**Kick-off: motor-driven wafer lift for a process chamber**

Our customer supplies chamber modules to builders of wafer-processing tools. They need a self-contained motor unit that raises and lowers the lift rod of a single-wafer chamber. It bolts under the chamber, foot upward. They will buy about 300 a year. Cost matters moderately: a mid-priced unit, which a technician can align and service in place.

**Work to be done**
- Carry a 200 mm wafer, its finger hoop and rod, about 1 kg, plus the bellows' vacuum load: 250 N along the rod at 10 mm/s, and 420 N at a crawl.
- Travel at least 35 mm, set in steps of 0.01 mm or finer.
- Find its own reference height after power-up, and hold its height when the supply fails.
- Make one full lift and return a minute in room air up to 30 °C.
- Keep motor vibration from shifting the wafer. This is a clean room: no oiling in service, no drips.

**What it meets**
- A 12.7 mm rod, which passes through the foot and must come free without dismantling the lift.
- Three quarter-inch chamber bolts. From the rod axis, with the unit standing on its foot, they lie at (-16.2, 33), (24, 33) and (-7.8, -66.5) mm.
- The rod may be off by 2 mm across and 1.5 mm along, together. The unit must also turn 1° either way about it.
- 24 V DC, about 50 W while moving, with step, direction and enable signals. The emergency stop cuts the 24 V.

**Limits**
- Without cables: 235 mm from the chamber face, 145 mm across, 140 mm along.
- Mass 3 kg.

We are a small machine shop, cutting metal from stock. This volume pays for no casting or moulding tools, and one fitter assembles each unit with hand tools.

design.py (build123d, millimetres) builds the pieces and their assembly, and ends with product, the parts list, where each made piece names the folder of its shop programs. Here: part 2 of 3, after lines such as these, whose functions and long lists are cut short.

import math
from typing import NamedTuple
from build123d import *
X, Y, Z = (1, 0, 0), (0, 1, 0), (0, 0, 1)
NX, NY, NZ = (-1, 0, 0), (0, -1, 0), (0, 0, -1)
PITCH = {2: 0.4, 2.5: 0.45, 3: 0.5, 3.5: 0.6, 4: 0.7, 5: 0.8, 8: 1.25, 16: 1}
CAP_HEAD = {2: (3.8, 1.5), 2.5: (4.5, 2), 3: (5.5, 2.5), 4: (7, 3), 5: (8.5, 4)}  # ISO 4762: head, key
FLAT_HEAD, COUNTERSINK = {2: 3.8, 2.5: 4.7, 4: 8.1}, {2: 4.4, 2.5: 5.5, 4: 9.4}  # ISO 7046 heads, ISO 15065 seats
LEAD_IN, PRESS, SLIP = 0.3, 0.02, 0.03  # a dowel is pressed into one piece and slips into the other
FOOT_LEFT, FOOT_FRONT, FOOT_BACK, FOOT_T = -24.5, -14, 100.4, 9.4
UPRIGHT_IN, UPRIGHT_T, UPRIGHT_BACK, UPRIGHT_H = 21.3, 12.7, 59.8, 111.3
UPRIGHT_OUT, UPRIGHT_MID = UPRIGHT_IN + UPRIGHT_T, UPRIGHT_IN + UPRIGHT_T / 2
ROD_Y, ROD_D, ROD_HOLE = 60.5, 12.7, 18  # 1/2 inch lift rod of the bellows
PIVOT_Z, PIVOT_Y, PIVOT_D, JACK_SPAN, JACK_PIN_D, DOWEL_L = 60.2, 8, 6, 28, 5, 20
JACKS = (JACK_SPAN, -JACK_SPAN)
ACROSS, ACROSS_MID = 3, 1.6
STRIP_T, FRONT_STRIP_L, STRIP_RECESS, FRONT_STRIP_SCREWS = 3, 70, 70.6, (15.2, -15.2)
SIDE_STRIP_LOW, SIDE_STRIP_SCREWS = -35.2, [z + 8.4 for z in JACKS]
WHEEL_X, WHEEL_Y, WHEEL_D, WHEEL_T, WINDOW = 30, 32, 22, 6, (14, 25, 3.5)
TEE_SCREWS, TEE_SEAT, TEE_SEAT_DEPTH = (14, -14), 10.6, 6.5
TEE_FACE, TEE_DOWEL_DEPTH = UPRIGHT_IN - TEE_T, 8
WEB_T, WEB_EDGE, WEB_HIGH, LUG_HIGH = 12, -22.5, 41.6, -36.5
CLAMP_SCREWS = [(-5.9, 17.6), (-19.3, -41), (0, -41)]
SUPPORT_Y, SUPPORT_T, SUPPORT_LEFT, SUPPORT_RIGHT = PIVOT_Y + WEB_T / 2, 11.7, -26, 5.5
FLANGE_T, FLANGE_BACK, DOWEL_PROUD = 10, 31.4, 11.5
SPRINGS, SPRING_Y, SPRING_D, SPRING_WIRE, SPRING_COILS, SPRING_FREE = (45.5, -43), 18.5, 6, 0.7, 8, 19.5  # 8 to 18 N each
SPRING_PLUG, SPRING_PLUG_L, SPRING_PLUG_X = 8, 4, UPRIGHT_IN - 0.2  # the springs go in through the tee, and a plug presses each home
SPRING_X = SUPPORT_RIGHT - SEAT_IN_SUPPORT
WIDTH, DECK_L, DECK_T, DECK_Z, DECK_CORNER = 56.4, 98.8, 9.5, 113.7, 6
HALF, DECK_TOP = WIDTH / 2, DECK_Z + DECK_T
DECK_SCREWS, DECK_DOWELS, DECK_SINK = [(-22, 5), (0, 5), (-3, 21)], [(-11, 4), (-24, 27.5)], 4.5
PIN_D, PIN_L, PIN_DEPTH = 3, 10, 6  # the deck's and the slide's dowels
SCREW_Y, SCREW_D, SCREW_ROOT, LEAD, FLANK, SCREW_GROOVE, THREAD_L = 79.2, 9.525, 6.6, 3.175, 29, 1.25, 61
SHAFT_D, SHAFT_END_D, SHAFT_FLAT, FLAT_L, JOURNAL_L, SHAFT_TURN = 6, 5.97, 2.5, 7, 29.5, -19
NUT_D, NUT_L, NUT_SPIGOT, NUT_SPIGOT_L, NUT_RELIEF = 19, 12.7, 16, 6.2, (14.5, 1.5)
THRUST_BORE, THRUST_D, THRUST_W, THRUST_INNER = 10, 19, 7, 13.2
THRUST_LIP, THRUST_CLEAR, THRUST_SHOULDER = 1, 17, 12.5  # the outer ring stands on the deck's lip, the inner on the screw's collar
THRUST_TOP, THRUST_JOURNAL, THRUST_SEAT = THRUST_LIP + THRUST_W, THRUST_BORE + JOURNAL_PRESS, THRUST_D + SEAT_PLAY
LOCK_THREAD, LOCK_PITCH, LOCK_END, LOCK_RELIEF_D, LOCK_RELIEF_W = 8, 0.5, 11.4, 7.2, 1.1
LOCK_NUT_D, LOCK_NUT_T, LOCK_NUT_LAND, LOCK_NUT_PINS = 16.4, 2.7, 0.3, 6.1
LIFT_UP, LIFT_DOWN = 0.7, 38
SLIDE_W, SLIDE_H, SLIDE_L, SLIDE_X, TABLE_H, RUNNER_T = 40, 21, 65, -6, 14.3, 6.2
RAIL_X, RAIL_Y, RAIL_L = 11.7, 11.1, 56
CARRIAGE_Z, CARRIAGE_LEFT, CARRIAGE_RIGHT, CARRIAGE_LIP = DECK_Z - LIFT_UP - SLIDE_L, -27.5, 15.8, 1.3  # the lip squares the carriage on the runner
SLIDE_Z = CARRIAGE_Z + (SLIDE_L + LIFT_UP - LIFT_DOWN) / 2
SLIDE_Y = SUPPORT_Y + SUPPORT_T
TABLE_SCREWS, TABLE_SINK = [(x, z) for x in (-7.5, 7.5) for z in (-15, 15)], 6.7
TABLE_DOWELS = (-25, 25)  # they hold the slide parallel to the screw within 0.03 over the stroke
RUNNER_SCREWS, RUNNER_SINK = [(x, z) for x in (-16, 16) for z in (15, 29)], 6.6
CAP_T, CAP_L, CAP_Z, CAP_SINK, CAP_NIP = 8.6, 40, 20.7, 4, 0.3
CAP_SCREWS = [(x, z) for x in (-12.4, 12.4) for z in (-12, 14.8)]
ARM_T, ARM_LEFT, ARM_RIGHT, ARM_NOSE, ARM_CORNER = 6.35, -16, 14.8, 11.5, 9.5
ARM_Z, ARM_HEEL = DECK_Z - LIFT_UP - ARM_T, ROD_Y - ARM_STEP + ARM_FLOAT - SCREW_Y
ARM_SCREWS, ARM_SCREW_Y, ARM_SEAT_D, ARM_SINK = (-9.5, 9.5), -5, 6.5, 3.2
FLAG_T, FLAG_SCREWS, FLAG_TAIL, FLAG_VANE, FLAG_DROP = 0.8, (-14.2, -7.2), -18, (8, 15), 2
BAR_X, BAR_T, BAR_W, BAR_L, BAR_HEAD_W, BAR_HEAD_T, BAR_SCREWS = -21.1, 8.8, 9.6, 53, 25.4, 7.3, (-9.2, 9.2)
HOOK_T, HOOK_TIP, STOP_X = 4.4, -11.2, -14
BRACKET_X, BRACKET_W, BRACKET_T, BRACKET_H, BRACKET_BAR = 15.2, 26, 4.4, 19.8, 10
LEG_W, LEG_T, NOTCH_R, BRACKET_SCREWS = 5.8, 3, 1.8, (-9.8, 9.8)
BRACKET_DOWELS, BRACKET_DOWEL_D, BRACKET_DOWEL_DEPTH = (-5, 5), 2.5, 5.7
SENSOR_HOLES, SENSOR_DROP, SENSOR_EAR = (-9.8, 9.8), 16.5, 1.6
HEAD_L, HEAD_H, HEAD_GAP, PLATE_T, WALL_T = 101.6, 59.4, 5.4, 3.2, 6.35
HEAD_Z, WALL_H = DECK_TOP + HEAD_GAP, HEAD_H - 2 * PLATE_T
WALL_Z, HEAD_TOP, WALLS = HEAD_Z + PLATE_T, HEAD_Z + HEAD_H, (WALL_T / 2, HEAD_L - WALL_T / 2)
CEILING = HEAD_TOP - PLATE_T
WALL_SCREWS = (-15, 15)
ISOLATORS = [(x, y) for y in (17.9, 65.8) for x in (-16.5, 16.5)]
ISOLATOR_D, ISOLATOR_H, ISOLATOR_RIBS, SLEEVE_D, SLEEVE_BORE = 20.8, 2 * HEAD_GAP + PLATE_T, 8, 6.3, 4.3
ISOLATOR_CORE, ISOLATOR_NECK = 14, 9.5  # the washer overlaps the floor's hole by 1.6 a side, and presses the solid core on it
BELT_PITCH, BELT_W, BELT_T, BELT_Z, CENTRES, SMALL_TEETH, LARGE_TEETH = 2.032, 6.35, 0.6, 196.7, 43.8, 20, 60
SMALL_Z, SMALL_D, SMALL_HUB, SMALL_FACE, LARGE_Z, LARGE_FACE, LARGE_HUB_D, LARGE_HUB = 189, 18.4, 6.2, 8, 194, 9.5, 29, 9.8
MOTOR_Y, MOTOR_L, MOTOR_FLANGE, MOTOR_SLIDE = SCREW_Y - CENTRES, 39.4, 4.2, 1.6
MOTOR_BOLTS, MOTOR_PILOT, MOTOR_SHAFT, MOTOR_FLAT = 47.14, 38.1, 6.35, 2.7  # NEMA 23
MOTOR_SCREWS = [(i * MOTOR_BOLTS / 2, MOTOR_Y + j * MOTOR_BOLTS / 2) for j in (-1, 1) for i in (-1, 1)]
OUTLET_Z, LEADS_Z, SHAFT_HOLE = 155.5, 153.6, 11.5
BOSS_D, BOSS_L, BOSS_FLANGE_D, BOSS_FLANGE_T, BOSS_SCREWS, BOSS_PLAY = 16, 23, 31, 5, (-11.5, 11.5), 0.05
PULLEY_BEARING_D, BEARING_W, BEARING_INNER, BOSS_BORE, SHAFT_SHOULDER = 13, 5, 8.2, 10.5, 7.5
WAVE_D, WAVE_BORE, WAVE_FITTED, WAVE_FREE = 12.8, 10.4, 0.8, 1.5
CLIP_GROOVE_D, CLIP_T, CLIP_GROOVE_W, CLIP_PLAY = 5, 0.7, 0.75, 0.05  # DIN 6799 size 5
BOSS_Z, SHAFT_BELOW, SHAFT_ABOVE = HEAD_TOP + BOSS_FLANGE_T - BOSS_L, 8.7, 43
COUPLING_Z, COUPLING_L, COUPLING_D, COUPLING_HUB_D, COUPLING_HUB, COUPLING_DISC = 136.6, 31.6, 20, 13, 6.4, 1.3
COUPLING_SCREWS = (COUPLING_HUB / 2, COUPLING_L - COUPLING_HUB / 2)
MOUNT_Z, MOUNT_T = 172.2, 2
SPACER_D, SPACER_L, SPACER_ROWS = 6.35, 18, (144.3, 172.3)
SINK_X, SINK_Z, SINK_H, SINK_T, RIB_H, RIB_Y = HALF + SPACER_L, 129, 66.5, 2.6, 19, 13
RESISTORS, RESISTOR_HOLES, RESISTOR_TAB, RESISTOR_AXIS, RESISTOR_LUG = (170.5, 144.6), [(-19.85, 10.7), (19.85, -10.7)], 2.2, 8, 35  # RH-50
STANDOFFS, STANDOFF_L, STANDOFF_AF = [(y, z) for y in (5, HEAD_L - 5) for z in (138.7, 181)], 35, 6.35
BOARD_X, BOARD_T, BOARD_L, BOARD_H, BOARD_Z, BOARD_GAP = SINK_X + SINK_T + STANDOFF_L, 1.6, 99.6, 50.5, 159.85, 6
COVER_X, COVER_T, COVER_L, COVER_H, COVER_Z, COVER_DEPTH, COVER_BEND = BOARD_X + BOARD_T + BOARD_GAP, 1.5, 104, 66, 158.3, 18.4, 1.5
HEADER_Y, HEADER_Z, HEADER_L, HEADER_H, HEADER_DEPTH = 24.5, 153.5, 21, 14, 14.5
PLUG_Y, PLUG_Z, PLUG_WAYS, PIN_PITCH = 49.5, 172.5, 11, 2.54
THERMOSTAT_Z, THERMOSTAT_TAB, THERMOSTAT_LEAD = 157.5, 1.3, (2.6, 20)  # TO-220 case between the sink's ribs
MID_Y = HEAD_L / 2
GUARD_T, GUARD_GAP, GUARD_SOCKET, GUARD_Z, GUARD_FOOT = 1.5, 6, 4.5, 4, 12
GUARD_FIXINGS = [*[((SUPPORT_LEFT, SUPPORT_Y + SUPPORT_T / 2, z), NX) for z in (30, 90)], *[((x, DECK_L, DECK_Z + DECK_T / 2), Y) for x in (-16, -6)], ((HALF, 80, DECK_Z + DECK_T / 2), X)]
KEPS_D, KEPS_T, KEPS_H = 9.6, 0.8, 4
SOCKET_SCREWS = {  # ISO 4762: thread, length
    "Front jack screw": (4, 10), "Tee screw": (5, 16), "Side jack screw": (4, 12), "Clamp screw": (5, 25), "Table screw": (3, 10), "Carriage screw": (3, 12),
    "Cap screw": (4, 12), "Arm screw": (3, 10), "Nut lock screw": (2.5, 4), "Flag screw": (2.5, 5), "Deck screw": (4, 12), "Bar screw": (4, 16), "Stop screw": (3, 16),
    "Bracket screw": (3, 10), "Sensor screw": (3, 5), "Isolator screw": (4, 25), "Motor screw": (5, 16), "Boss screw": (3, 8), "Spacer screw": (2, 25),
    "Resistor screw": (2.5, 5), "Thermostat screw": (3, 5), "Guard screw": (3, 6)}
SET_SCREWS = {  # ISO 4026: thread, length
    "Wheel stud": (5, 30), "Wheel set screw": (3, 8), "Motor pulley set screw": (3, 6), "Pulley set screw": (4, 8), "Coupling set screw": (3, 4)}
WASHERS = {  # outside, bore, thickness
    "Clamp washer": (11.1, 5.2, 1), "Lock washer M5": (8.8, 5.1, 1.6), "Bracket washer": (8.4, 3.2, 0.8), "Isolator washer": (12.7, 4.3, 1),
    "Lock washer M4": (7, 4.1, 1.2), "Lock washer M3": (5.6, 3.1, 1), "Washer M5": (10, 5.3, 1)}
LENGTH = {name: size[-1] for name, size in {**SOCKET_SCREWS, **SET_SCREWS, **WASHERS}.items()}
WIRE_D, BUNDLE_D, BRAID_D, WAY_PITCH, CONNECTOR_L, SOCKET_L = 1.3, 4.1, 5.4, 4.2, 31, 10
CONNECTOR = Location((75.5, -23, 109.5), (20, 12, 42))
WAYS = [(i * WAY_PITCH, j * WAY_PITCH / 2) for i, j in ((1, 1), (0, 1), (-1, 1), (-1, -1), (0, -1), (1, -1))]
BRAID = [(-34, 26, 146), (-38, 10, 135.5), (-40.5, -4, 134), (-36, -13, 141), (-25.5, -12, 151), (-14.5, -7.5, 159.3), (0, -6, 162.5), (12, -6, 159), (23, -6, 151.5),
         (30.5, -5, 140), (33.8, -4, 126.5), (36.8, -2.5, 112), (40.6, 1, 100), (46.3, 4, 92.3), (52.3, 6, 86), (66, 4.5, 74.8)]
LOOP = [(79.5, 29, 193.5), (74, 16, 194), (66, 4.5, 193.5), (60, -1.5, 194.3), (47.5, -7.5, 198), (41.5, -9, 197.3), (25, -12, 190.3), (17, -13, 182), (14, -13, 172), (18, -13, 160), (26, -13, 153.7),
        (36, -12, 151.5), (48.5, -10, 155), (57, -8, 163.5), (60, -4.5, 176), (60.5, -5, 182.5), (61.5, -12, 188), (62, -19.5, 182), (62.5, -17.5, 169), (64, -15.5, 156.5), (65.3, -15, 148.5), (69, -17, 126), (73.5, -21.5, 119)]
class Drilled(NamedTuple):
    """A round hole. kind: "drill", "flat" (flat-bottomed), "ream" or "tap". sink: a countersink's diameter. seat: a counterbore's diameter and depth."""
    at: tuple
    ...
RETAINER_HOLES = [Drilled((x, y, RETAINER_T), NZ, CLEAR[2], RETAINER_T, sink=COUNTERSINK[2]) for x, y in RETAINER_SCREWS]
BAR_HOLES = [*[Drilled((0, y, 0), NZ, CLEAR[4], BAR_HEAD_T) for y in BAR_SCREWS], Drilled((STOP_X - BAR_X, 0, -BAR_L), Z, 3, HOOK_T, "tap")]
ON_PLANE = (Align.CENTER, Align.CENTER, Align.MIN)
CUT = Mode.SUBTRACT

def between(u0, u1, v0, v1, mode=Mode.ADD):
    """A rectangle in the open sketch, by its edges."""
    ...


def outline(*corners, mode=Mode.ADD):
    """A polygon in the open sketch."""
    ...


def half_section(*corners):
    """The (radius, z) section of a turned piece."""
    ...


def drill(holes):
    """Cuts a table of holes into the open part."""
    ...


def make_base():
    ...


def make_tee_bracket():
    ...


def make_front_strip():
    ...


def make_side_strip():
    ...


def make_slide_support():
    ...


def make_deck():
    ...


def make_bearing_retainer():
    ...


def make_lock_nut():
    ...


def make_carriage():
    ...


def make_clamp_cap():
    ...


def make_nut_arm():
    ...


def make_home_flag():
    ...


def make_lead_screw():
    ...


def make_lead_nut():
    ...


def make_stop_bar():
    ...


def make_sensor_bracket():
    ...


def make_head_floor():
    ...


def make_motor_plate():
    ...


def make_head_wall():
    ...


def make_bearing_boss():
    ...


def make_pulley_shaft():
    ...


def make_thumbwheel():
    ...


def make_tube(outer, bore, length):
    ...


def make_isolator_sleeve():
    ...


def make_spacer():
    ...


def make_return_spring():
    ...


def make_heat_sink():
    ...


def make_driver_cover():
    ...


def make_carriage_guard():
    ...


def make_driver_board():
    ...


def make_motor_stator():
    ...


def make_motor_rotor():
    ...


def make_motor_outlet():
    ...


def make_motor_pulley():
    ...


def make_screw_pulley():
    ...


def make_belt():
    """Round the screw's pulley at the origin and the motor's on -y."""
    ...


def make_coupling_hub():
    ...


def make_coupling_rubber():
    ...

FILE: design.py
def slide_rails(play):
    """The inner rails with their two roller rows, across the slide."""
    half = [(6.5 + play, 8 - 10 * play), (6.5 + play, 9.6), (8 + play, RAIL_Y), (6.5 + play, 12.6), (6.5 + play, SLIDE_H - RUNNER_T)]
    return half + [(-x, y) for x, y in half[::-1]]


def make_slide_table():
    stopper = make_pan_screw(3, 3)
    with BuildPart() as table:
        with BuildSketch():
            between(-SLIDE_W / 2, SLIDE_W / 2, 0, TABLE_H)
            outline(*slide_rails(0.04), mode=CUT)
            for side in (1, -1):
                between(side * 15.5, side * 16.3, 8, TABLE_H, CUT)
        extrude(amount=SLIDE_L / 2, both=True)
        with BuildSketch(Plane.XY.offset(RAIL_L / 2), Plane.XY.offset(-SLIDE_L / 2)):
            between(-16.3, 16.3, 7.6, TABLE_H)
        extrude(amount=(SLIDE_L - RAIL_L) / 2, mode=CUT)
        with Locations(*[facing((x, RAIL_Y, way[2] * RAIL_L / 2), way) for x in (-RAIL_X, RAIL_X) for way in (Z, NZ)]):  # the rails' end stoppers
            add(stopper)
        with BuildSketch(Plane.XZ.offset(-7.6)):  # the cage stopper's slotted head
            with Locations((0, -23.5)):
                Circle(2.2)
                Rectangle(5, 0.6, rotation=45, mode=CUT)
        extrude(amount=-1.5)
        drill([Drilled((x, 0, z), Y, 3, 6.5) for x, z in TABLE_SCREWS] + [Drilled((0, 0, z), Y, PIN_D + SLIP, 5, sink=PIN_D + 2 * LEAD_IN) for z in TABLE_DOWELS])
        drill([Drilled((x, TABLE_H, z), NY, 5, 1.5) for x in (-RAIL_X, RAIL_X) for z in (-24, -8, 8, 24)])
    return table.part


def make_slide_runner():
    with BuildPart() as runner:
        with BuildSketch():
            between(-SLIDE_W / 2, SLIDE_W / 2, SLIDE_H - RUNNER_T, SLIDE_H)
            outline(*slide_rails(0))
            between(-2.6, 2.6, 7, 9.6, CUT)
        extrude(amount=SLIDE_L)
        drill([Drilled((x, SLIDE_H, z), NY, 3, RUNNER_T) for x, z in RUNNER_SCREWS])
    return runner.part


def make_outer_ring(d, inner, width):
    r, lip, bore = d / 2, d / 2 - 0.8, inner / 2 + 0.04
    with BuildPart() as ring:
        revolve(half_section((bore, 0.3), (lip, 0.3), (lip, 0), (r, 0), (r, width), (lip, width), (lip, width - 0.3), (bore, width - 0.3)), Axis.Z)
    return ring.part


def make_isolator(neck=0):
    """The bushing with its neck, or the ring that faces it. As fitted: washer and sleeve squeeze both by a tenth."""
    r, core, bore, rib_h = ISOLATOR_D / 2, ISOLATOR_CORE / 2, SLEEVE_D / 2, 1.5
    with BuildPart() as rib:
        with BuildSketch(Plane.XZ):
            outline((core - 1, 0), (r - 1.2, 0), (r - 0.3, 1.2), (r - 0.3, HEAD_GAP / 2), (core - 1, HEAD_GAP / 2))
        extrude(amount=1, both=True)
    with BuildPart() as isolator:
        revolve(half_section((bore, 0), (core, 0), (core, rib_h), (r - 0.6, rib_h), (r, rib_h + 0.6), (r, HEAD_GAP - rib_h - 0.6), (r - 0.6, HEAD_GAP - rib_h), (core, HEAD_GAP - rib_h),
                             (core, HEAD_GAP), (bore, HEAD_GAP)), Axis.Z)
        with Locations(Location(), Pos(0, 0, HEAD_GAP) * Rot(180, 0, 180 / ISOLATOR_RIBS)):
            with PolarLocations(0, ISOLATOR_RIBS):
                add(rib.part)
        if neck:
            revolve(half_section((bore, HEAD_GAP), (ISOLATOR_NECK / 2, HEAD_GAP), (ISOLATOR_NECK / 2, HEAD_GAP + neck), (bore, HEAD_GAP + neck)), Axis.Z)
    return isolator.part


def make_home_sensor():
    with BuildPart() as sensor:
        with BuildSketch():
            between(-6.7, 6.7, -11.5, 0)
            between(-2.5, 2.5, -11.5, -3.5, CUT)
            between(-12.8, 12.8, -SENSOR_EAR, 0)
        extrude(amount=3.2, both=True)
        with BuildSketch(Plane.XZ):  # solder posts
            with GridLocations(9.4, 3.8, 2, 2):
                Circle(0.7)
        extrude(amount=-1)
        drill([Drilled((x, 0, 0), NY, 3.2, SENSOR_EAR) for x in SENSOR_HOLES])
    return sensor.part


def make_sensor_plug():
    with BuildPart() as plug:
        with BuildSketch(Plane.YZ):
            outline((0, -3), (3.4, -3), (3.4, 2), (7.5, 2), (7.5, 3.8), (6, 3), (0, 3))
        extrude(amount=3.9, both=True)
        with BuildSketch(Plane.XZ):
            with GridLocations(2.5, 0, 3, 1):
                Rectangle(0.64, 0.64)
        extrude(amount=-9.6)
    return plug.part


def make_resistor():
    with BuildPart() as resistor:
        with BuildSketch(Plane.XZ) as section:
            outline((0, -8.2), (-10.5, -8.2), (-15.5, -5), (-15.5, 5), (-10.5, 8.2), (0, 8.2))
            with Locations(*[(x, side * z) for side in (1, -1) for x, z in ((-4, 8.3), (-6.6, 8.3), (-9.2, 8.3), (-11.8, 7.5), (-14.1, 6))]):
                Circle(0.9, mode=CUT)
        extrude(amount=24.6, both=True)
        with BuildSketch(Plane.YZ):
            for y, z in RESISTOR_HOLES:
                between(y - 4.75, y + 4.75, 0, math.copysign(14.4, z))
            with Locations(*RESISTOR_HOLES):
                Circle(1.6, mode=CUT)
        extrude(amount=-RESISTOR_TAB)
        drill([Drilled((-RESISTOR_TAB, y, z), NX, 6, 14) for y, z in RESISTOR_HOLES] + [Drilled((-RESISTOR_AXIS, -24.6, 0), Y, 11, 49.2)])
    return resistor.part


def make_resistor_core():
    with BuildPart() as core:
        Cylinder(5.5, 50, rotation=(90, 0, 0))
        Cylinder(1, 2 * RESISTOR_LUG - 6, rotation=(90, 0, 0))
        with BuildSketch():
            with Locations((0, RESISTOR_LUG - 2), (0, 2 - RESISTOR_LUG)):
                SlotOverall(6, 3.6, rotation=90)
        extrude(amount=0.4, both=True)
    return core.part


def make_thermostat():
    x, tip = THERMOSTAT_LEAD
    with BuildPart() as thermostat:
        with BuildSketch(Plane.YZ):
            between(-5.1, 5.1, -2.8, 12.6)
            Circle(3.6 / 2, mode=CUT)
        extrude(amount=THERMOSTAT_TAB)
        with BuildSketch(Plane.YZ):
            between(-5.1, 5.1, 3.6, 12.6)
        extrude(amount=4.5)
        with BuildSketch(Plane.XY.offset(tip)):
            with Locations((x, -PIN_PITCH), (x, PIN_PITCH)):
                Rectangle(0.5, 0.8)
        extrude(amount=12 - tip)
    return thermostat.part


def make_standoff(length=STANDOFF_L, socket=9):
    with BuildPart() as standoff:
        with BuildSketch(Plane.YZ):
            RegularPolygon(STANDOFF_AF / 2, 6, major_radius=False)
        extrude(amount=length)
        with BuildSketch(Plane.YZ):
            Circle(3 / 2)
        extrude(amount=-6)
        drill([Drilled((length, 0, 0), NX, 3, socket)])
    return standoff.part


def make_input_header():
    low, high = -HEADER_H / 2, HEADER_H / 2
    with BuildPart() as header:
        with BuildSketch(Plane.XZ):
            outline((0, low), (HEADER_DEPTH - 3.5, low), (HEADER_DEPTH, low + 3), (HEADER_DEPTH, high), (0, high))
        extrude(amount=HEADER_L / 2, both=True)
        with BuildSketch(Plane.YZ.offset(HEADER_DEPTH)):  # keyed mouth
            Rectangle(18, 6.4)
            between(-2, 2, 0, 4.6)
            with GridLocations(PIN_PITCH, PIN_PITCH, 5, 2):
                Rectangle(0.64, 0.64, mode=CUT)
        extrude(amount=-7, mode=CUT)
    return header.part


def make_harness_plug():
    with BuildPart() as plug:
        with BuildSketch(Plane.XZ):
            outline((0, -1.5), (-5.5, -1.5), (-6.5, 1), (-6.5, 10.5), (0, 10.5))
        extrude(amount=(PLUG_WAYS * PIN_PITCH + 1) / 2, both=True)
        drill([Drilled((-3.3, (k - PLUG_WAYS // 2) * PIN_PITCH, 10.5), NZ, 1.8, 2) for k in range(PLUG_WAYS)])
    return plug.part


def make_driver_socket():
    with BuildPart() as socket:
        with BuildSketch():
            RectangleRounded(13.6, 9.4, 0.8)
        extrude(amount=-SOCKET_L)
        with BuildSketch(Plane.XY.offset(-SOCKET_L)):
            Rectangle(12, 7.8)
        extrude(amount=-9)
        with BuildSketch():
            with GridLocations(12.2, 8, 2, 2):
                RectangleRounded(3.6, 3, 0.6)
        extrude(amount=-2)
        with BuildSketch(Plane.XZ):
            for side in (1, -1):
                outline((side * 6.5, -3), (side * 9.4, -6), (side * 9.4, -7.5), (side * 8.2, -7.5), (side * 8.2, -9.5), (side * 6.5, -9.5))
        extrude(amount=2, both=True)
        for x in (-3.2, 0.8):
            with BuildSketch(Plane.YZ.offset(x)):
                outline((-4.5, 0), (-6.8, -2.5), (-6.8, -6.5), (-4.5, -6.5))
            extrude(amount=2.4)
        drill([Drilled((x, y, 0), NZ, 3.2, 4) for x, y in WAYS])
    return socket.part


def make_motor_plug():
    with BuildPart() as plug:
        with BuildSketch(Plane.XY.offset(-SOCKET_L - 0.4)):
            RectangleRounded(14, 9.8, 0.8)
        extrude(amount=SOCKET_L + 0.4 - CONNECTOR_L)
        with BuildSketch(Plane.XY.offset(-SOCKET_L)):
            Rectangle(12, 7.8)
        extrude(amount=-9, mode=CUT)
        with BuildSketch(Plane.YZ):  # rocker latch
            outline((-5.3, -6.7), (-7.6, -7.5), (-7.6, -15), (-8.6, -15), (-8.6, -27), (-9.4, -27.5), (-9.4, -29), (-7.2, -29), (-7.2, -21), (-4.5, -21), (-4.5, -18), (-6.2, -18), (-6.2, -9), (-5.3, -9))
        extrude(amount=4, both=True)
        with BuildSketch(Plane.XZ.offset(6)):
            between(-1.1, 1.1, -14.2, -11)
        extrude(amount=3, mode=CUT)
        with BuildSketch(Plane.XZ):  # panel ears
            for side in (1, -1):
                outline((side * 6.5, -19), (side * 9.6, -24), (side * 9.6, -25.5), (side * 8.2, -25.5), (side * 8.2, -27.5), (side * 9, -27.5), (side * 9, -29), (side * 6.5, -29))
        extrude(amount=3, both=True)
        drill([Drilled((x, y, -CONNECTOR_L), Z, 3.2, 4) for x, y in WAYS])
    return plug.part


def make_tie_mount():
    with BuildPart() as mount:
        with BuildSketch(Plane.XZ):
            RectangleRounded(9.8, 13.6, 1.5)
        extrude(amount=6.8)
        with BuildSketch(Plane.XZ.offset(MOUNT_T)):
            Rectangle(10, 9.8)
        extrude(amount=5, mode=CUT)
        with BuildSketch(Plane.XZ.offset(MOUNT_T)):
            Rectangle(5, 14)
        extrude(amount=1.8, mode=CUT)
        drill([Drilled((0, 0, 0), NY, 3.8, MOUNT_T)])
    return mount.part


def make_mount_tie():
    """Round the braid at the origin and the mount's lower bridge."""
    with BuildPart() as tie:
        with BuildSketch(Plane.YZ):
            with Locations((0, 1.05)):
                RectangleRounded(7.7, 9.8, 2.4)
                RectangleRounded(5.7, 7.8, 1.2, mode=CUT)
        extrude(amount=1.25, both=True)
        with Locations((0, -2.5, -4.9)):
            Box(4.4, 4, 3.8)
    return tie.part


def make_cable_tie(bore, tag=False):
    with BuildPart() as tie:
        with Locations((bore / 2 + 2.2, 0, 0)):
            Box(4, 4.6, 4.4)
        chamfer(tie.edges(), 0.4)
        Cylinder(bore / 2 + (1.4 if tag else 0.9), 2.5)
        if tag:
            with BuildSketch(Plane.YZ.offset(-bore / 2 - 1.1)):
                RectangleRounded(7.5, 20, 1)
            extrude(amount=-0.9)
        Hole(bore / 2)
    return tie.part


# Standard parts

def shank(d, length):
    return (0, -length), (0.38 * d, -length), (d / 2, 0.12 * d - length)


def hex_socket(z, key):
    with BuildSketch(Plane.XY.offset(z)) as socket:
        RegularPolygon(key / 2, 6, major_radius=False)
    return socket.sketch


def make_cap_screw(d, length):
    head, key = CAP_HEAD[d]
    with BuildPart() as screw:
        revolve(half_section(*shank(d, length), (d / 2, 0), (head / 2, 0), (head / 2, 0.9 * d), (head / 2 - 0.1 * d, d), (0, d)), Axis.Z)
        extrude(hex_socket(d, key), amount=-0.55 * d, mode=CUT)
    return screw.part


def make_set_screw(d, length):
    with BuildPart() as screw:
        revolve(half_section(*shank(d, length), (d / 2, 0), (0, 0)), Axis.Z)
        extrude(hex_socket(0, d / 2), amount=-0.6 * d, mode=CUT)
    return screw.part


def make_spring_plug():
    with BuildPart() as plug:
        revolve(half_section(*shank(SPRING_PLUG, SPRING_PLUG_L), (SPRING_PLUG / 2, 0), (0, 0)), Axis.Z)
        extrude(hex_socket(0, SPRING_PLUG / 2), amount=-SPRING_PLUG_L, mode=CUT)
    return plug.part


def make_flat_screw(d, length):
    r, cone = FLAT_HEAD[d] / 2, COUNTERSINK[d] / 2
    with BuildPart() as screw:
        revolve(half_section(*shank(d, length), (d / 2, d / 2 - cone), (r, r - cone), (r, 0), (0, 0)), Axis.Z)
        with BuildSketch(Plane.XZ, Plane.YZ):
            outline((-0.55 * d, 0), (-0.15 * d, -0.55 * d), (0.15 * d, -0.55 * d), (0.55 * d, 0))
        extrude(amount=0.12 * d, both=True, mode=CUT)
    return screw.part


def make_pan_screw(d, length):
    with BuildPart() as screw:
        revolve(half_section(*shank(d, length), (d / 2, 0), (d, 0), (d, 0.6 * d), (0, 0.6 * d)), Axis.Z)
        fillet(screw.edges().filter_by(GeomType.CIRCLE).sort_by(Axis.Z)[-1], 0.35 * d)
        with Locations((0, 0, 0.6 * d)):
            Box(2.2 * d, 0.27 * d, 0.55 * d, mode=CUT)
    return screw.part


def make_hex_nut(d, flats, height):
    with BuildPart() as nut:
        extrude(hex_socket(0, flats), amount=height)
        revolve(half_section((d / 2, 0), (0.48 * flats, 0), (0.6 * flats, 0.07 * flats), (0.6 * flats, height - 0.07 * flats), (0.48 * flats, height), (d / 2, height)), Axis.Z, mode=Mode.INTERSECT)
    return nut.part


def make_keps_nut():
    hexagon = make_hex_nut(5, 8, KEPS_H)
    with BuildPart() as nut:
        with BuildSketch():
            Circle(KEPS_D / 2)
            Circle(5.3 / 2, mode=CUT)
            with PolarLocations(KEPS_D / 2, 12):
                Rectangle(1.4, 1, mode=CUT)
        extrude(amount=KEPS_T)
        with Locations((0, 0, KEPS_T)):
            add(hexagon)
    return nut.part


def make_e_clip():
    with BuildPart() as clip:
        with BuildSketch():
            Circle(11 / 2)
            Circle(CLIP_GROOVE_D / 2, mode=CUT)
            between(0, 6, -2.05, 2.05, CUT)
        extrude(amount=CLIP_T)
    return clip.part


def make_dowel(d, length):
    with BuildPart() as pin:
        Cylinder(d / 2, length, align=ON_PLANE)
        chamfer(pin.edges().filter_by(GeomType.CIRCLE), 0.4)
    return pin.part


def fastener(name):
    return next(make(*table[name]) for make, table in ((make_cap_screw, SOCKET_SCREWS), (make_set_screw, SET_SCREWS), (make_tube, WASHERS)) if name in table)


def facing(point, way, toward=None):
    """A place with its z along way, and its x as near as can be to toward."""
    way = Vector(way).normalized()
    return Plane(point, x_dir=toward and Vector(toward) - way * way.dot(Vector(toward)), z_dir=way).location


def course(points, straight=()):
    """Each point of a cable with its direction; it runs straight from the points listed to their next."""
    points = [Vector(p) for p in points]
    legs = [(b - a).normalized() for a, b in zip(points, points[1:])]
    ways = [(a + b).normalized() for a, b in zip(legs[:1] + legs, legs + legs[-1:])]
    for k in straight:
        ways[k] = ways[k + 1] = legs[k]
    return list(zip(points, ways))


def strand(bundle, k, twist, loose=()):
    """Wire k of six laid round a bundle's course, twisted by so many degrees a mm; they spread at the points listed as loose."""
    side, angle, wire = Vector(0, 0, 1), 60 * k, []
    for i, (point, way) in enumerate(bundle):
        side = (side - way * side.dot(way)).normalized()
        angle += twist * (point - bundle[max(i - 1, 0)][0]).length
        wire.append((point + side.rotate(Axis((0, 0, 0), way), angle) * (2.1 if i in loose else 1.4), way))
    return wire


def cable(d, finish, stations):
    return {"d": d, "finish": finish, "through": [["column", list(Vector(point)), list(Vector(way))] for point, way in stations]}


def copies(name, count, first=1):
    return [f"{name}-{k}" for k in range(first, first + count)]


def tapped(d, start, way, length, male=False, pitch=None):
    return {"male": male, "d": d, "pitch": pitch or PITCH[d], "from": list(start), "to": list(Vector(start) + Vector(way) * length)}


def made(folder, material="aluminium 6061-T6", finish="#19191c anodised aluminium", **more):
    return {"folder": folder, "material": material, "finish": finish, **more}


if __name__ == "__main__":
    braid, loop = course(BRAID, (0, 14)), course(LOOP, (3, 5, 20))
    ties = [facing(*loop[k], way) * Pos(0.7, 0, ahead) for k, way, ahead in ((2, (0.5, -0.5, 1), -2.2), (2, (0.5, -0.5, 1), 2.8), (3, (0.3, -1, 0), 7.5))]
    shaft_at = Pos(0, SCREW_Y) * Rot(0, 0, SHAFT_TURN)
    web_front, bracket_y = PIVOT_Y - WEB_T / 2, DECK_L + BRACKET_T
    sensor_at = Pos(BRACKET_X, bracket_y - LEG_T, DECK_TOP - SENSOR_DROP)
    thrust_at, retainer_at = (Pos(0, SCREW_Y, DECK_Z + z) for z in (THRUST_LIP, THRUST_TOP))
    bearing_at = [Pos(0, SCREW_Y, BOSS_Z + z) for z in (0, BOSS_L - BEARING_W)]
    tee_seat = UPRIGHT_OUT - TEE_SEAT_DEPTH
    cover_face = COVER_X + COVER_T

    def each(piece, places):
        return [place * piece for place in places]

    washer5, lock_washer4, lock_washer3 = fastener("Washer M5"), fastener("Lock washer M4"), fastener("Lock washer M3")
    strip_screw, pin = make_flat_screw(4, 10), make_dowel(PIN_D, PIN_L)
    assembly = Compound(children=[
        Location() * make_base(),  # Base-1
        Pos(UPRIGHT_MID, FOOT_FRONT, PIVOT_Z) * make_front_strip(),  # Front strip-1
        *each(strip_screw, [facing((UPRIGHT_MID, FOOT_FRONT, PIVOT_Z + z), NY) for z in FRONT_STRIP_SCREWS]),  # Strip screw
        *each(fastener("Front jack screw"), [facing((UPRIGHT_MID, PIVOT_Y - JACK_PIN_D / 2 - LENGTH["Front jack screw"], PIVOT_Z + z), NY) for z in JACKS]),  # Front jack screw
        *each(make_thumbwheel(), [facing((WHEEL_X, WHEEL_Y - WHEEL_T / 2, PIVOT_Z + z), Y, X) for z in JACKS]),  # Thumbwheel
        *each(fastener("Wheel stud"), [facing((WHEEL_X, PIVOT_Y + JACK_PIN_D / 2 + LENGTH["Wheel stud"], PIVOT_Z + z), Y) for z in JACKS]),  # Wheel stud
        *each(fastener("Wheel set screw"), [facing((WHEEL_X + 5 / 2 + LENGTH["Wheel set screw"], WHEEL_Y, PIVOT_Z + z), X) for z in JACKS]),  # Wheel set screw
        Pos(0, PIVOT_Y, PIVOT_Z) * make_tee_bracket(),  # Tee bracket-1
        facing((UPRIGHT_IN - TEE_DOWEL_DEPTH, PIVOT_Y, PIVOT_Z), X) * make_dowel(PIVOT_D, DOWEL_L),  # Guide dowel-1
        *each(make_dowel(JACK_PIN_D, DOWEL_L), [facing((UPRIGHT_IN - TEE_DOWEL_DEPTH, PIVOT_Y, PIVOT_Z + z), X) for z in JACKS]),  # Jack dowel
        *each(washer5, [facing((tee_seat, PIVOT_Y, PIVOT_Z + z), X) for z in TEE_SCREWS]),  # Washer M5
        *each(fastener("Tee screw"), [facing((tee_seat + LENGTH["Washer M5"], PIVOT_Y, PIVOT_Z + z), X) for z in TEE_SCREWS]),  # Tee screw
        Pos(WEB_EDGE - STRIP_T, PIVOT_Y, PIVOT_Z) * make_side_strip(),  # Side strip-1
        *each(strip_screw, [facing((WEB_EDGE - STRIP_T, PIVOT_Y, PIVOT_Z + z), NX) for z in SIDE_STRIP_SCREWS]),  # Strip screw
        *each(fastener("Side jack screw"), [facing((-JACK_PIN_D / 2 - LENGTH["Side jack screw"], PIVOT_Y, PIVOT_Z + z), NX) for z in JACKS]),  # Side jack screw
        *each(make_return_spring(), [facing((SPRING_X, SPRING_Y, PIVOT_Z + z), X) for z in SPRINGS]),  # Return spring
        *each(make_spring_plug(), [facing((SPRING_PLUG_X, SPRING_Y, PIVOT_Z + z), X) for z in SPRINGS]),  # Spring plug
        Pos(0, SUPPORT_Y, PIVOT_Z) * make_slide_support(),  # Slide support-1
        facing((0, SUPPORT_Y - DOWEL_PROUD, PIVOT_Z), Y) * make_dowel(PIVOT_D, DOWEL_L),  # Guide dowel-2
        *each(make_dowel(JACK_PIN_D, DOWEL_L), [facing((0, SUPPORT_Y - DOWEL_PROUD, PIVOT_Z + z), Y) for z in JACKS]),  # Jack dowel
        *each(fastener("Clamp washer"), [facing((x, web_front, PIVOT_Z + z), NY) for x, z in CLAMP_SCREWS]),  # Clamp washer
        *each(fastener("Lock washer M5"), [facing((x, web_front - LENGTH["Clamp washer"], PIVOT_Z + z), NY) for x, z in CLAMP_SCREWS]),  # Lock washer M5
        *each(fastener("Clamp screw"), [facing((x, web_front - LENGTH["Clamp washer"] - LENGTH["Lock washer M5"], PIVOT_Z + z), NY) for x, z in CLAMP_SCREWS]),  # Clamp screw
        *each(pin, [facing((SLIDE_X, SLIDE_Y - PIN_DEPTH, SLIDE_Z + z), Y) for z in TABLE_DOWELS]),  # Slide dowel
        Pos(SLIDE_X, SLIDE_Y, SLIDE_Z) * make_slide_table(),  # Slide table-1
        Pos(SLIDE_X, SLIDE_Y, CARRIAGE_Z) * make_slide_runner(),  # Slide runner-1
        *each(fastener("Table screw"), [facing((SLIDE_X + x, SUPPORT_Y + TABLE_SINK, SLIDE_Z + z), NY) for x, z in TABLE_SCREWS]),  # Table screw
        Pos(0, ROD_Y, CARRIAGE_Z) * make_carriage(),  # Carriage-1
        *each(fastener("Carriage screw"), [facing((SLIDE_X + x, ROD_Y - RUNNER_SINK, CARRIAGE_Z + z), Y) for x, z in RUNNER_SCREWS]),  # Carriage screw
        Pos(0, ROD_Y, CARRIAGE_Z + CAP_Z) * make_clamp_cap(),  # Clamp cap-1
        *each(fastener("Cap screw"), [facing((x, ROD_Y + CAP_T - CAP_SINK, CARRIAGE_Z + CAP_Z + z), Y) for x, z in CAP_SCREWS]),  # Cap screw
        Pos(0, SCREW_Y, ARM_Z) * make_nut_arm(),  # Nut arm-1
        *each(fastener("Arm screw"), [Pos(x, ROD_Y + ARM_SCREW_Y, ARM_Z + ARM_T - ARM_SINK) for x in ARM_SCREWS]),  # Arm screw
        Pos(0, SCREW_Y, ARM_Z) * make_lead_nut(),  # Lead nut-1
        facing((0, SCREW_Y + NUT_SPIGOT / 2 + LENGTH["Nut lock screw"], ARM_Z + ARM_T / 2), Y) * fastener("Nut lock screw"),  # Nut lock screw-1
        facing((ARM_RIGHT, SCREW_Y, ARM_Z), X, Y) * make_home_flag(),  # Home flag-1
        *each(fastener("Flag screw"), [facing((ARM_RIGHT + FLAG_T, SCREW_Y + y, ARM_Z + ARM_T / 2), X) for y in FLAG_SCREWS]),  # Flag screw
        Pos(0, 0, DECK_Z) * make_deck(),  # Deck-1

        *each(pin, [Pos(x, y, DECK_Z - PIN_DEPTH) for x, y in DECK_DOWELS]),  # Deck dowel
        *each(fastener("Deck screw"), [Pos(x, y, DECK_TOP - DECK_SINK) for x, y in DECK_SCREWS]),  # Deck screw
        thrust_at * make_outer_ring(THRUST_D, THRUST_INNER, THRUST_W),  # Screw bearing outer-1
        thrust_at * make_tube(THRUST_INNER, THRUST_BORE, THRUST_W),  # Screw bearing inner-1
        retainer_at * make_bearing_retainer(),  # Bearing retainer-1
        *each(make_flat_screw(2, 6), [retainer_at * Pos(*hole.at) for hole in RETAINER_HOLES]),  # Retainer screw
        shaft_at * Pos(0, 0, DECK_Z) * make_lead_screw(),  # Lead screw-1
        retainer_at * make_lock_nut(),  # Lock nut-1
        Pos(BAR_X, SCREW_Y, DECK_Z) * make_stop_bar(),  # Stop bar-1
        *each(lock_washer4, [facing((BAR_X, SCREW_Y + y, DECK_Z - BAR_HEAD_T), NZ) for y in BAR_SCREWS]),  # Lock washer M4
        *each(fastener("Bar screw"), [facing((BAR_X, SCREW_Y + y, DECK_Z - BAR_HEAD_T - LENGTH["Lock washer M4"]), NZ) for y in BAR_SCREWS]),  # Bar screw
        facing((STOP_X, SCREW_Y, ARM_Z - LIFT_DOWN - LENGTH["Stop screw"]), NZ) * fastener("Stop screw"),  # Stop screw-1
        facing((STOP_X, SCREW_Y, DECK_Z - BAR_L), NZ, Y) * make_hex_nut(3, 5.5, 2.4),  # Stop nut-1
        *each(make_dowel(BRACKET_DOWEL_D, PIN_L), [facing((BRACKET_X + x, DECK_L - BRACKET_DOWEL_DEPTH, DECK_Z + DECK_T / 2), Y) for x in BRACKET_DOWELS]),  # Bracket dowel
        Pos(BRACKET_X, DECK_L, DECK_TOP) * make_sensor_bracket(),  # Sensor bracket-1
        *each(fastener("Bracket washer"), [facing((BRACKET_X + x, bracket_y, DECK_Z + DECK_T / 2), Y) for x in BRACKET_SCREWS]),  # Bracket washer
        *each(fastener("Bracket screw"), [facing((BRACKET_X + x, bracket_y + LENGTH["Bracket washer"], DECK_Z + DECK_T / 2), Y) for x in BRACKET_SCREWS]),  # Bracket screw
        sensor_at * make_home_sensor(),  # Home sensor-1
        sensor_at * make_sensor_plug(),  # Sensor plug-1
        *each(fastener("Sensor screw"), [sensor_at * facing((x, -SENSOR_EAR, 0), NY) for x in SENSOR_HOLES]),  # Sensor screw
        Pos(0, 0, HEAD_Z) * make_head_floor(),  # Head floor-1
        *each(make_isolator(PLATE_T), [Pos(x, y, DECK_TOP) for x, y in ISOLATORS]),  # Isolator
        *each(make_isolator(), [facing((x, y, DECK_TOP + ISOLATOR_H), NZ, X) for x, y in ISOLATORS]),  # Isolator ring
        *each(make_isolator_sleeve(), [Pos(x, y, DECK_TOP) for x, y in ISOLATORS]),  # Isolator sleeve
        *each(fastener("Isolator washer"), [Pos(x, y, DECK_TOP + ISOLATOR_H) for x, y in ISOLATORS]),  # Isolator washer
        *each(lock_washer4, [Pos(x, y, DECK_TOP + ISOLATOR_H + LENGTH["Isolator washer"]) for x, y in ISOLATORS]),  # Lock washer M4
        *each(fastener("Isolator screw"), [Pos(x, y, DECK_TOP + ISOLATOR_H + LENGTH["Isolator washer"] + LENGTH["Lock washer M4"]) for x, y in ISOLATORS]),  # Isolator screw
        *each(make_head_wall(), [Pos(0, y, WALL_Z) for y in WALLS]),  # Head wall
        Pos(0, 0, CEILING) * make_motor_plate(),  # Motor plate-1
        *each(make_flat_screw(2.5, 8), [facing((x, y, z), way) for z, way in ((HEAD_Z, NZ), (HEAD_TOP, Z)) for y in WALLS for x in WALL_SCREWS]),  # Wall screw
        Pos(0, MOTOR_Y, CEILING) * make_motor_stator(),  # Motor stator-1
        Pos(0, MOTOR_Y, CEILING) * make_motor_rotor(),  # Motor rotor-1
        Pos(2 - HALF, MOTOR_Y, OUTLET_Z) * make_motor_outlet(),  # Motor outlet-1
        *each(washer5, [Pos(x, y, HEAD_TOP) for x, y in MOTOR_SCREWS]),  # Washer M5
        *each(fastener("Motor screw"), [Pos(x, y, HEAD_TOP + LENGTH["Washer M5"]) for x, y in MOTOR_SCREWS]),  # Motor screw
        *each(make_keps_nut(), [facing((x, y, CEILING - MOTOR_FLANGE), NZ, Y) for x, y in MOTOR_SCREWS]),  # Motor nut
        Pos(0, MOTOR_Y, SMALL_Z) * make_motor_pulley(),  # Motor pulley-1
        facing((MOTOR_FLAT + LENGTH["Motor pulley set screw"], MOTOR_Y, SMALL_Z + SMALL_HUB / 2), X) * fastener("Motor pulley set screw"),  # Motor pulley set screw-1
        Pos(0, SCREW_Y, BOSS_Z) * make_bearing_boss(),  # Bearing boss-1
        *each(lock_washer3, [facing((x, SCREW_Y, CEILING), NZ) for x in BOSS_SCREWS]),  # Lock washer M3
        *each(fastener("Boss screw"), [facing((x, SCREW_Y, CEILING - LENGTH["Lock washer M3"]), NZ) for x in BOSS_SCREWS]),  # Boss screw
        *each(make_outer_ring(PULLEY_BEARING_D, BEARING_INNER, BEARING_W), bearing_at),  # Shaft bearing outer
        *each(make_tube(BEARING_INNER, SHAFT_D, BEARING_W), bearing_at),  # Shaft bearing inner
        Pos(0, SCREW_Y, BOSS_Z + BEARING_W) * make_tube(WAVE_D, WAVE_BORE, WAVE_FITTED),  # Wave washer-1
        *each(make_e_clip(), [Pos(0, SCREW_Y, BOSS_Z + z) for z in (-CLIP_PLAY - CLIP_T, BOSS_L + CLIP_PLAY)]),  # Retaining ring
        shaft_at * Pos(0, 0, BOSS_Z) * make_pulley_shaft(),  # Pulley shaft-1
        shaft_at * Pos(0, 0, LARGE_Z) * make_screw_pulley(),  # Screw pulley-1
        *each(fastener("Pulley set screw"), [shaft_at * Rot(0, 0, a) * facing((SHAFT_FLAT + LENGTH["Pulley set screw"], 0, LARGE_Z + LARGE_FACE + LARGE_HUB / 2), X) for a in (0, 90)]),  # Pulley set screw
        Pos(0, SCREW_Y, BELT_Z) * make_belt(),  # Belt-1
        *each(make_coupling_hub(), [shaft_at * facing((0, 0, z), way, X) for z, way in ((COUPLING_Z, Z), (COUPLING_Z + COUPLING_L, NZ))]),  # Coupling hub
        shaft_at * Pos(0, 0, COUPLING_Z) * make_coupling_rubber(),  # Coupling rubber-1
        *each(fastener("Coupling set screw"), [shaft_at * facing((SHAFT_FLAT + LENGTH["Coupling set screw"], 0, COUPLING_Z + z), X) for z in COUPLING_SCREWS]),  # Coupling set screw
        *each(make_tie_mount(), [Pos(0, 0, MOUNT_Z), Pos(0, HEAD_L, MOUNT_Z) * Rot(0, 0, 180)]),  # Tie mount
        *each(make_pan_screw(3.5, 8), [facing((0, -MOUNT_T, MOUNT_Z), NY, (2, 0, -3)), facing((0, HEAD_L + MOUNT_T, MOUNT_Z), Y, X)]),  # Mount screw
        *each(make_spacer(), [facing((HALF, y, z), X) for y in WALLS for z in SPACER_ROWS]),  # Spacer
        Pos(SINK_X, 0, SINK_Z) * make_heat_sink(),  # Heat sink-1
        *each(fastener("Spacer screw"), [facing((SINK_X + SINK_T, y, z), X) for y in WALLS for z in SPACER_ROWS]),  # Spacer screw
        *each(make_resistor(), [Pos(SINK_X, MID_Y, z) for z in RESISTORS]),  # Resistor housing
        *each(make_resistor_core(), [Pos(SINK_X - RESISTOR_AXIS, MID_Y, z) for z in RESISTORS]),  # Resistor core
        *each(fastener("Resistor screw"), [facing((SINK_X - RESISTOR_TAB, MID_Y + y, row + z), NX) for row in RESISTORS for y, z in RESISTOR_HOLES]),  # Resistor screw
        Pos(SINK_X + SINK_T, MID_Y, THERMOSTAT_Z) * make_thermostat(),  # Thermostat-1
        facing((SINK_X + SINK_T + THERMOSTAT_TAB, MID_Y, THERMOSTAT_Z), X) * fastener("Thermostat screw"),  # Thermostat screw-1
        *each(make_standoff(), [Pos(SINK_X + SINK_T, y, z) for y, z in STANDOFFS]),  # Standoff
        facing((BOARD_X + BOARD_T, MID_Y, BOARD_Z), NX, NY) * make_driver_board(),  # Driver board-1
        Pos(BOARD_X + BOARD_T, HEADER_Y, HEADER_Z) * make_input_header(),  # Input header-1
        Pos(BOARD_X, PLUG_Y, PLUG_Z) * make_harness_plug(),  # Harness plug-1
        *each(make_tube(6, 3.2, BOARD_GAP), [facing((BOARD_X + BOARD_T, y, z), X) for y, z in STANDOFFS]),  # Board spacer
        Pos(COVER_X, MID_Y, COVER_Z) * make_driver_cover(),  # Driver cover-1
        *each(lock_washer3, [facing((cover_face, y, z), X) for y, z in STANDOFFS]),  # Lock washer M3
        *each(make_pan_screw(3, 16), [facing((cover_face + LENGTH["Lock washer M3"], y, z), X, Y) for y, z in STANDOFFS]),  # Cover screw
        CONNECTOR * make_driver_socket(),  # Driver socket-1
        CONNECTOR * make_motor_plug(),  # Motor plug-1
        Pos(BRAID[6]) * make_mount_tie(),  # Mount tie-1
        *each(make_tube(6, BRAID_D, 18), [facing(*braid[0]), facing(*braid[14])]),  # Shrink sleeve
        *each(make_cable_tie(BRAID_D, True), [facing(*braid[2], (1, 0, 0.3)), facing(*braid[13], NY)]),  # Marker tag
        *each(make_tube(4.7, BUNDLE_D, 14), [facing(*loop[3])]),  # Short label
        *each(make_tube(4.7, BUNDLE_D, 18), [facing(*loop[5])]),  # Loop label
        *each(make_tube(5.6, BUNDLE_D, 22.5), [facing(*loop[20])]),  # Long label
        *each(make_cable_tie(BUNDLE_D), [facing(*loop[14], (-1, -1.5, 0))]),  # Cable tie
        *each(make_cable_tie(6.4), [tie * Rot(0, 0, turn) for tie, turn in zip(ties, (35, -55, 25))]),  # Harness tie
        *each(make_standoff(GUARD_GAP, GUARD_SOCKET), [facing(at, Z, way) for at, way in GUARD_FIXINGS]),  # Guard standoff
        Pos(0, 0, GUARD_Z) * make_carriage_guard(),  # Carriage guard-1
        *each(lock_washer3, [facing(Vector(at) + Vector(way) * (GUARD_GAP + GUARD_T), way) for at, way in GUARD_FIXINGS]),  # Lock washer M3
        *each(fastener("Guard screw"), [facing(Vector(at) + Vector(way) * (GUARD_GAP + GUARD_T + LENGTH["Lock washer M3"]), way) for at, way in GUARD_FIXINGS]),  # Guard screw
    ])

    def on_plug(k):
        return [((BOARD_X - 3.3, PLUG_Y + (k - PLUG_WAYS // 2) * PIN_PITCH, PLUG_Z + z), Z) for z in (8.5, 12)]

    def on_connector(k, *heights, way=1):
        return [((CONNECTOR * Pos(*WAYS[k], z)).position, CONNECTOR.z_axis.direction * way) for z in heights]

    def in_ties(side):
        over_label = facing(*loop[3], (0.45, -0.8, 0.65)) * Pos(0.8, 0, 0)
        return [(place * Pos(2.3, 0.7 * side)).position for place in (*ties[:2], over_label, ties[2])]

    def on_lug(end, row, side):
        return (SINK_X - RESISTOR_AXIS, MID_Y + end * (RESISTOR_LUG - 1.2), RESISTORS[row] + 0.4 * side)

    def to_thermostat(side):
        x, y = SINK_X + SINK_T + THERMOSTAT_LEAD[0], MID_Y + side * PIN_PITCH
        return course([(75, y + 9, 190), (65, y + 5, 190.5), (55, y + 1, 187)]) + [((x, y, THERMOSTAT_Z + THERMOSTAT_LEAD[1] + z), NZ) for z in (3, -1)]

    VIOLET = "#6d3f86 plastic"
    leads = [(Vector(1 - HALF, MOTOR_Y, LEADS_Z), Vector(NX)), (Vector(-32.8, 33.4, 151.7), Vector(-1, -1, -1).normalized()), *braid, (Vector(70.5, -1.5, 71.5), Vector(0, -1, 0))]
    cables = [
        cable(BRAID_D, "#17181a plastic", braid),
        *[cable(WIRE_D, colour + " plastic", strand(leads, k, 0) + on_connector(k, -CONNECTOR_L, 4 - CONNECTOR_L))
          for k, colour in enumerate(("black", "yellow", "green", "red", "white", "blue"))],
        *[cable(WIRE_D, colour + " plastic", on_plug(k) + strand(loop, k, 2.6, (7, 8, 9, 10, 11, 12, 13, 18)) + on_connector(k, -1, -4, way=-1))
          for k, colour in enumerate(("#2f7fd6", "#a5512c", "#ddd3b8", "#2f7fd6", "#6d3f86", "#8a4a30"))],
        cable(WIRE_D, VIOLET, on_plug(6) + course([(79, 32, 197), (74, 16, 197.2), *in_ties(1), (43, -13, 198), (35.5, -16, 193.5), (30.5, -16, 187), (30, -8, 183), (34, 3, 180), (37.7, 13, 177)]) + [(on_lug(-1, 0, 1), NZ)]),
        cable(WIRE_D, VIOLET, on_plug(7) + course([(81, 32, 197), (75.3, 15.3, 196.8), *in_ties(-1), (43.5, -13.5, 196.3), (34, -17.5, 194.7), (27.5, -17.5, 189), (25.7, -10, 182.5), (30, -3, 178), (35, 8, 177.5), (34.5, 12, 165), (37.5, 16, 152)]) + [(on_lug(-1, 1, 1), NZ)]),
        cable(WIRE_D, VIOLET, on_plug(8) + course([(78, 44, 198), (70, 27, 199.5), (56, 30, 201), (47.5, 42, 202.5), (40.5, 60, 201.5), (37, 78, 196), (38, 84.5, 183)]) + [(on_lug(1, 0, 1), NZ)]),
        cable(WIRE_D, VIOLET, [(on_lug(1, 0, -1), NZ), ((42, 88, 157.5), NZ), (on_lug(1, 1, 1), NZ)]),
        *[cable(WIRE_D, "black plastic", on_plug(k) + to_thermostat(side)) for k, side in ((9, -1), (10, 1))]]

    STEEL, BLACK = "stainless steel", "black plastic"
    MOTOR = "stepper motor NEMA 23, Vexta PH264-01B, unipolar, 4 V 1.1 A, 0.29 N m, double shaft"
    SLIDE = "crossed-roller slide 40 x 21 x 65, stroke 40, with dowel holes"
    THRUST = "double-row angular contact ball bearing 3800-2Z, 10 x 19 x 7"
    SENSOR = "slotted optical sensor 5 V, 5 mm gap, with three-pin plug"
    RESISTOR = "aluminium-housed resistor RH-50, 20 ohm"
    COUPLING = "flexible shaft coupling, neoprene bonded to steel hubs, bores 6, 1 N m"
    PAIR = "AMP MR six-way connector, mated plug and socket"
    STANDARD = {**{name: f"{norm} M{d}x{length}" for norm, table in (("ISO4762", SOCKET_SCREWS), ("ISO4026", SET_SCREWS)) for name, (d, length) in table.items()},
                "Guide dowel": "ISO2338 6x20", "Jack dowel": "ISO2338 5x20", "Deck dowel": "ISO2338 3x10", "Slide dowel": "ISO2338 3x10", "Bracket dowel": "ISO2338 2.5x10",
                "Washer M5": "ISO7089 M5", "Stop nut": "ISO4032 M3", "Retaining ring": "DIN6799 5", "Shaft bearing outer": "BEARING 686", "Shaft bearing inner": "BEARING 686"}

    def put(names, way, travel=40):
        return {"put": [names] if isinstance(names, str) else names, "from": list(way), "travel": travel}

    def jack(name, on, at, axis, d, back, forth, after):
        return {"name": name, "type": "screw", "on": on, "moves": name, "at": list(at), "axis": list(axis), "pitch": PITCH[d], "range": [-360 * back / PITCH[d], 360 * forth / PITCH[d]], "after": after}

    LEVELS = list(zip(("upper", "lower"), (1, 2), JACKS))
    left, right = ACROSS - ACROSS_MID, ACROSS + ACROSS_MID
    product = {
        "name": "Wafer lift motor assembly", "yearly": 300, "part_of": "wafer process chamber", "stands": False, "mounted": ["Base-1"],
        "pieces": {
            "Base": made("base"), "Tee bracket": made("tee_bracket"), "Front strip": made("front_strip"), "Side strip": made("side_strip"), "Thumbwheel": made("thumbwheel"),
            "Slide support": made("slide_support"), "Deck": made("deck"), "Carriage": made("carriage"), "Clamp cap": made("clamp_cap"),
            "Stop bar": made("stop_bar", threads=[tapped(3, BAR_HOLES[-1].at, Z, HOOK_T)]),
            "Sensor bracket": made("sensor_bracket"), "Head floor": made("head_floor"), "Motor plate": made("motor_plate"), "Head wall": made("head_wall", finish="#211a1f anodised aluminium"), "Bearing boss": made("bearing_boss"),
            "Nut arm": made("nut_arm", threads=[tapped(NUT_SPIGOT, (0, 0, 0), Z, ARM_T)]),
            "Lead nut": made("lead_nut", material="acetal (POM)", finish="#2f9c9c plastic", threads=[tapped(NUT_SPIGOT, (0, 0, NUT_RELIEF[1]), Z, NUT_SPIGOT_L - NUT_RELIEF[1], True)]),
            "Lead screw": made("lead_screw", material="stainless steel 303", finish=STEEL, threads=[tapped(LOCK_THREAD, (0, 0, THRUST_TOP), Z, LOCK_END - THRUST_TOP, True, LOCK_PITCH)]),
            "Lock nut": made("lock_nut", material="stainless steel 303", finish=STEEL, threads=[tapped(LOCK_THREAD, (0, 0, 0), Z, LOCK_NUT_T, pitch=LOCK_PITCH)]),
            "Bearing retainer": made("bearing_retainer", material="stainless steel 304", finish=STEEL),
            "Pulley shaft": made("pulley_shaft", material="stainless steel 303", finish=STEEL),
            "Isolator sleeve": made("isolator_sleeve", material="stainless steel 303", finish=STEEL),
            "Home flag": made("home_flag", material="stainless steel 304", finish=STEEL),
            "Return spring": made("return_spring", material="stainless steel 304", finish=STEEL),
            "Spacer": made("spacer", finish="#4a2a26 anodised aluminium"),
            "Heat sink": made("heat_sink", material="aluminium 6063-T6", finish="#c9a088 anodised aluminium"),
            "Driver cover": made("driver_cover", material="aluminium 5052-H32"),
            "Carriage guard": made("carriage_guard", material="aluminium 5052-H32"),
            "Driver board": made("driver_board", material="FR4", finish="green plastic"),
            **{name: {"bought": size, "finish": STEEL} for name, size in STANDARD.items()},
            "Strip screw": {"bought": "countersunk cross-recess screw ISO 7046 M4x10", "material": "stainless steel 304", "finish": STEEL, "threads": [tapped(4, (0, 0, -10), Z, 7.3, True)]},
            "Wall screw": {"bought": "countersunk cross-recess screw ISO 7046 M2.5x8", "material": "stainless steel 304", "finish": STEEL, "threads": [tapped(2.5, (0, 0, -8), Z, 6.5, True)]},
            "Retainer screw": {"bought": "countersunk cross-recess screw ISO 7046 M2x6", "material": "stainless steel 304", "finish": STEEL, "threads": [tapped(2, (0, 0, -6), Z, 4.8, True)]},
            "Spring plug": {"bought": "hollow lock set screw M8x4, hexagon 4 through", "material": "stainless steel 304", "finish": STEEL, "threads": [tapped(SPRING_PLUG, (0, 0, 0), NZ, SPRING_PLUG_L, True)]},
            "Wave washer": {"bought": f"wave spring washer {WAVE_D} x {WAVE_BORE}, free height {WAVE_FREE}, 10 N at {WAVE_FITTED}", "material": "stainless spring steel 301", "finish": STEEL, "grams": 0.1},
            "Motor nut": {"bought": "Keps nut M5, 8 across flats, with captive toothed lock washer", "material": "stainless steel 304", "finish": STEEL, "threads": [tapped(5, (0, 0, KEPS_T), Z, KEPS_H)]},
            "Mount screw": {"bought": "slotted pan head screw ISO 1580 M3.5x8", "material": "stainless steel 304", "finish": STEEL, "threads": [tapped(3.5, (0, 0, 0), NZ, 8, True)]},
            "Cover screw": {"bought": "slotted pan head screw ISO 1580 M3x16", "material": "stainless steel 304", "finish": STEEL, "threads": [tapped(3, (0, 0, 0), NZ, 16, True)]},
            **{name: {"bought": size, "material": "stainless steel 304", "finish": STEEL} for name, size in {
                "Clamp washer": "flat washer No. 10, 5.2 x 11.1 x 1", "Bracket washer": "flat washer 3.2 x 8.4 x 0.8", "Isolator washer": "flat washer No. 8, 4.3 x 12.7 x 1",
                "Lock washer M5": "lock washer DIN 7980 M5", "Lock washer M4": "lock washer DIN 7980 M4", "Lock washer M3": "lock washer DIN 7980 M3"}.items()},
            "Screw bearing outer": {"bought": THRUST, "material": "bearing steel 100Cr6", "finish": STEEL, "grams": 5},
            "Screw bearing inner": {"bought": THRUST, "material": "bearing steel 100Cr6", "finish": STEEL, "grams": 3},
            "Motor stator": {"bought": MOTOR, "finish": "black paint", "grams": 330},
            "Motor rotor": {"bought": MOTOR, "finish": STEEL, "grams": 85},
            "Motor outlet": {"bought": MOTOR, "finish": "#6e1a20 plastic", "grams": 1},
            "Slide table": {"bought": SLIDE, "finish": STEEL, "grams": 225, "threads": [tapped(3, (x, 0, z), Y, 6.5) for x, z in TABLE_SCREWS]},
            "Slide runner": {"bought": SLIDE, "finish": STEEL, "grams": 165, "threads": [tapped(3, (x, SLIDE_H, z), NY, RUNNER_T) for x, z in RUNNER_SCREWS]},
            "Motor pulley": {"bought": "timing pulley MXL, 20 teeth, flanged, bore 6.35", "material": "aluminium 6061-T6", "finish": "aluminium", "grams": 6,
                             "threads": [tapped(3, (SMALL_D / 2, 0, SMALL_HUB / 2), NX, 6)]},
            "Screw pulley": {"bought": "timing pulley MXL, 60 teeth, bore 6", "material": "aluminium 6061-T6", "finish": "aluminium", "grams": 44,
                             "threads": [tapped(4, Vector(way) * 3 + Vector(0, 0, LARGE_FACE + LARGE_HUB / 2), way, 11.5) for way in (X, Y)]},
            "Belt": {"bought": "timing belt SDP 6G16-085025, MXL, 85 teeth, 6.35 wide", "material": "TPU", "finish": "#9c3416 plastic", "grams": 1.5},
            "Coupling hub": {"bought": COUPLING, "finish": STEEL, "grams": 8, "threads": [tapped(3, (COUPLING_HUB_D / 2, 0, COUPLING_HUB / 2), NX, 3.5)]},
            "Coupling rubber": {"bought": COUPLING, "finish": "black rubber", "grams": 7},
            "Isolator": {"bought": "ribbed isolation bushing 20.8 x 6, neck 9.5", "material": "TPE", "finish": "#1f7a7c rubber", "grams": 1.8},
            "Isolator ring": {"bought": "ribbed isolation ring 20.8 x 6", "material": "TPE", "finish": "#1f7a7c rubber", "grams": 1.6},
            "Thermostat": {"bought": "bimetal thermostat 67L070, TO-220, opens at 70 C, 48 V 0.5 A", "finish": BLACK, "grams": 1.5},
            "Home sensor": {"bought": SENSOR, "finish": BLACK, "grams": 2},
            "Sensor plug": {"bought": SENSOR, "finish": "#e8e2cc plastic", "grams": 0.5},
            "Resistor housing": {"bought": RESISTOR, "material": "aluminium 6063-T6", "finish": "#b9741c anodised aluminium", "grams": 19},
            "Resistor core": {"bought": RESISTOR, "finish": BLACK, "grams": 11},
            "Standoff": {"bought": "hexagon standoff M3 x 35, male-female, 6.35 across flats", "material": "brass C360", "finish": "nickel", "grams": 10,
                         "threads": [tapped(3, (0, 0, 0), NX, 6, True), tapped(3, (STANDOFF_L, 0, 0), NX, 9)]},
            "Guard standoff": {"bought": "hexagon standoff M3 x 6, male-female, 6.35 across flats", "material": "brass C360", "finish": "nickel", "grams": 2,
                               "threads": [tapped(3, (0, 0, 0), NX, 6, True), tapped(3, (GUARD_GAP, 0, 0), NX, GUARD_SOCKET)]},
            "Board spacer": {"bought": "nylon spacer 6 x 3.2 x 6", "material": "PA6", "finish": BLACK},
            "Input header": {"bought": "shrouded header connector, 2 x 5 pins, 2.54 pitch, 3 A", "material": "PBT-GF30", "finish": BLACK, "grams": 4},
            "Harness plug": {"bought": "keyed right-angle connector, 11 pins, 2.54 pitch, with its plug, 3 A", "material": "PA6", "finish": "#e8e2cc plastic", "grams": 3},
            "Driver socket": {"bought": PAIR, "material": "PA6", "finish": "#8f2f1e plastic", "grams": 4},
            "Motor plug": {"bought": PAIR, "material": "PA6", "finish": "#8f2f1e plastic", "grams": 5},
            "Tie mount": {"bought": "screw-down cable tie mount", "material": "PA6", "finish": BLACK},
            "Mount tie": {"bought": "cable tie 2.5 x 100", "material": "PA6", "finish": BLACK},
            "Cable tie": {"bought": "cable tie 2.5 x 70", "material": "PA6", "finish": BLACK},
            "Harness tie": {"bought": "cable tie 2.5 x 80", "material": "PA6", "finish": BLACK},
            "Marker tag": {"bought": "marker cable tie with tag 7.5 x 20", "material": "PA6", "finish": "#2f6fdc plastic"},
            "Shrink sleeve": {"bought": "heat-shrink sleeve 6 x 18", "material": "TPE", "finish": "#232325 plastic"},
            **{name: {"bought": f"heat-shrink label sleeve, {length} long", "material": "TPE", "finish": "#d6d2b8 plastic"} for name, length in (("Short label", 14), ("Loop label", 18), ("Long label", 22.5))}},
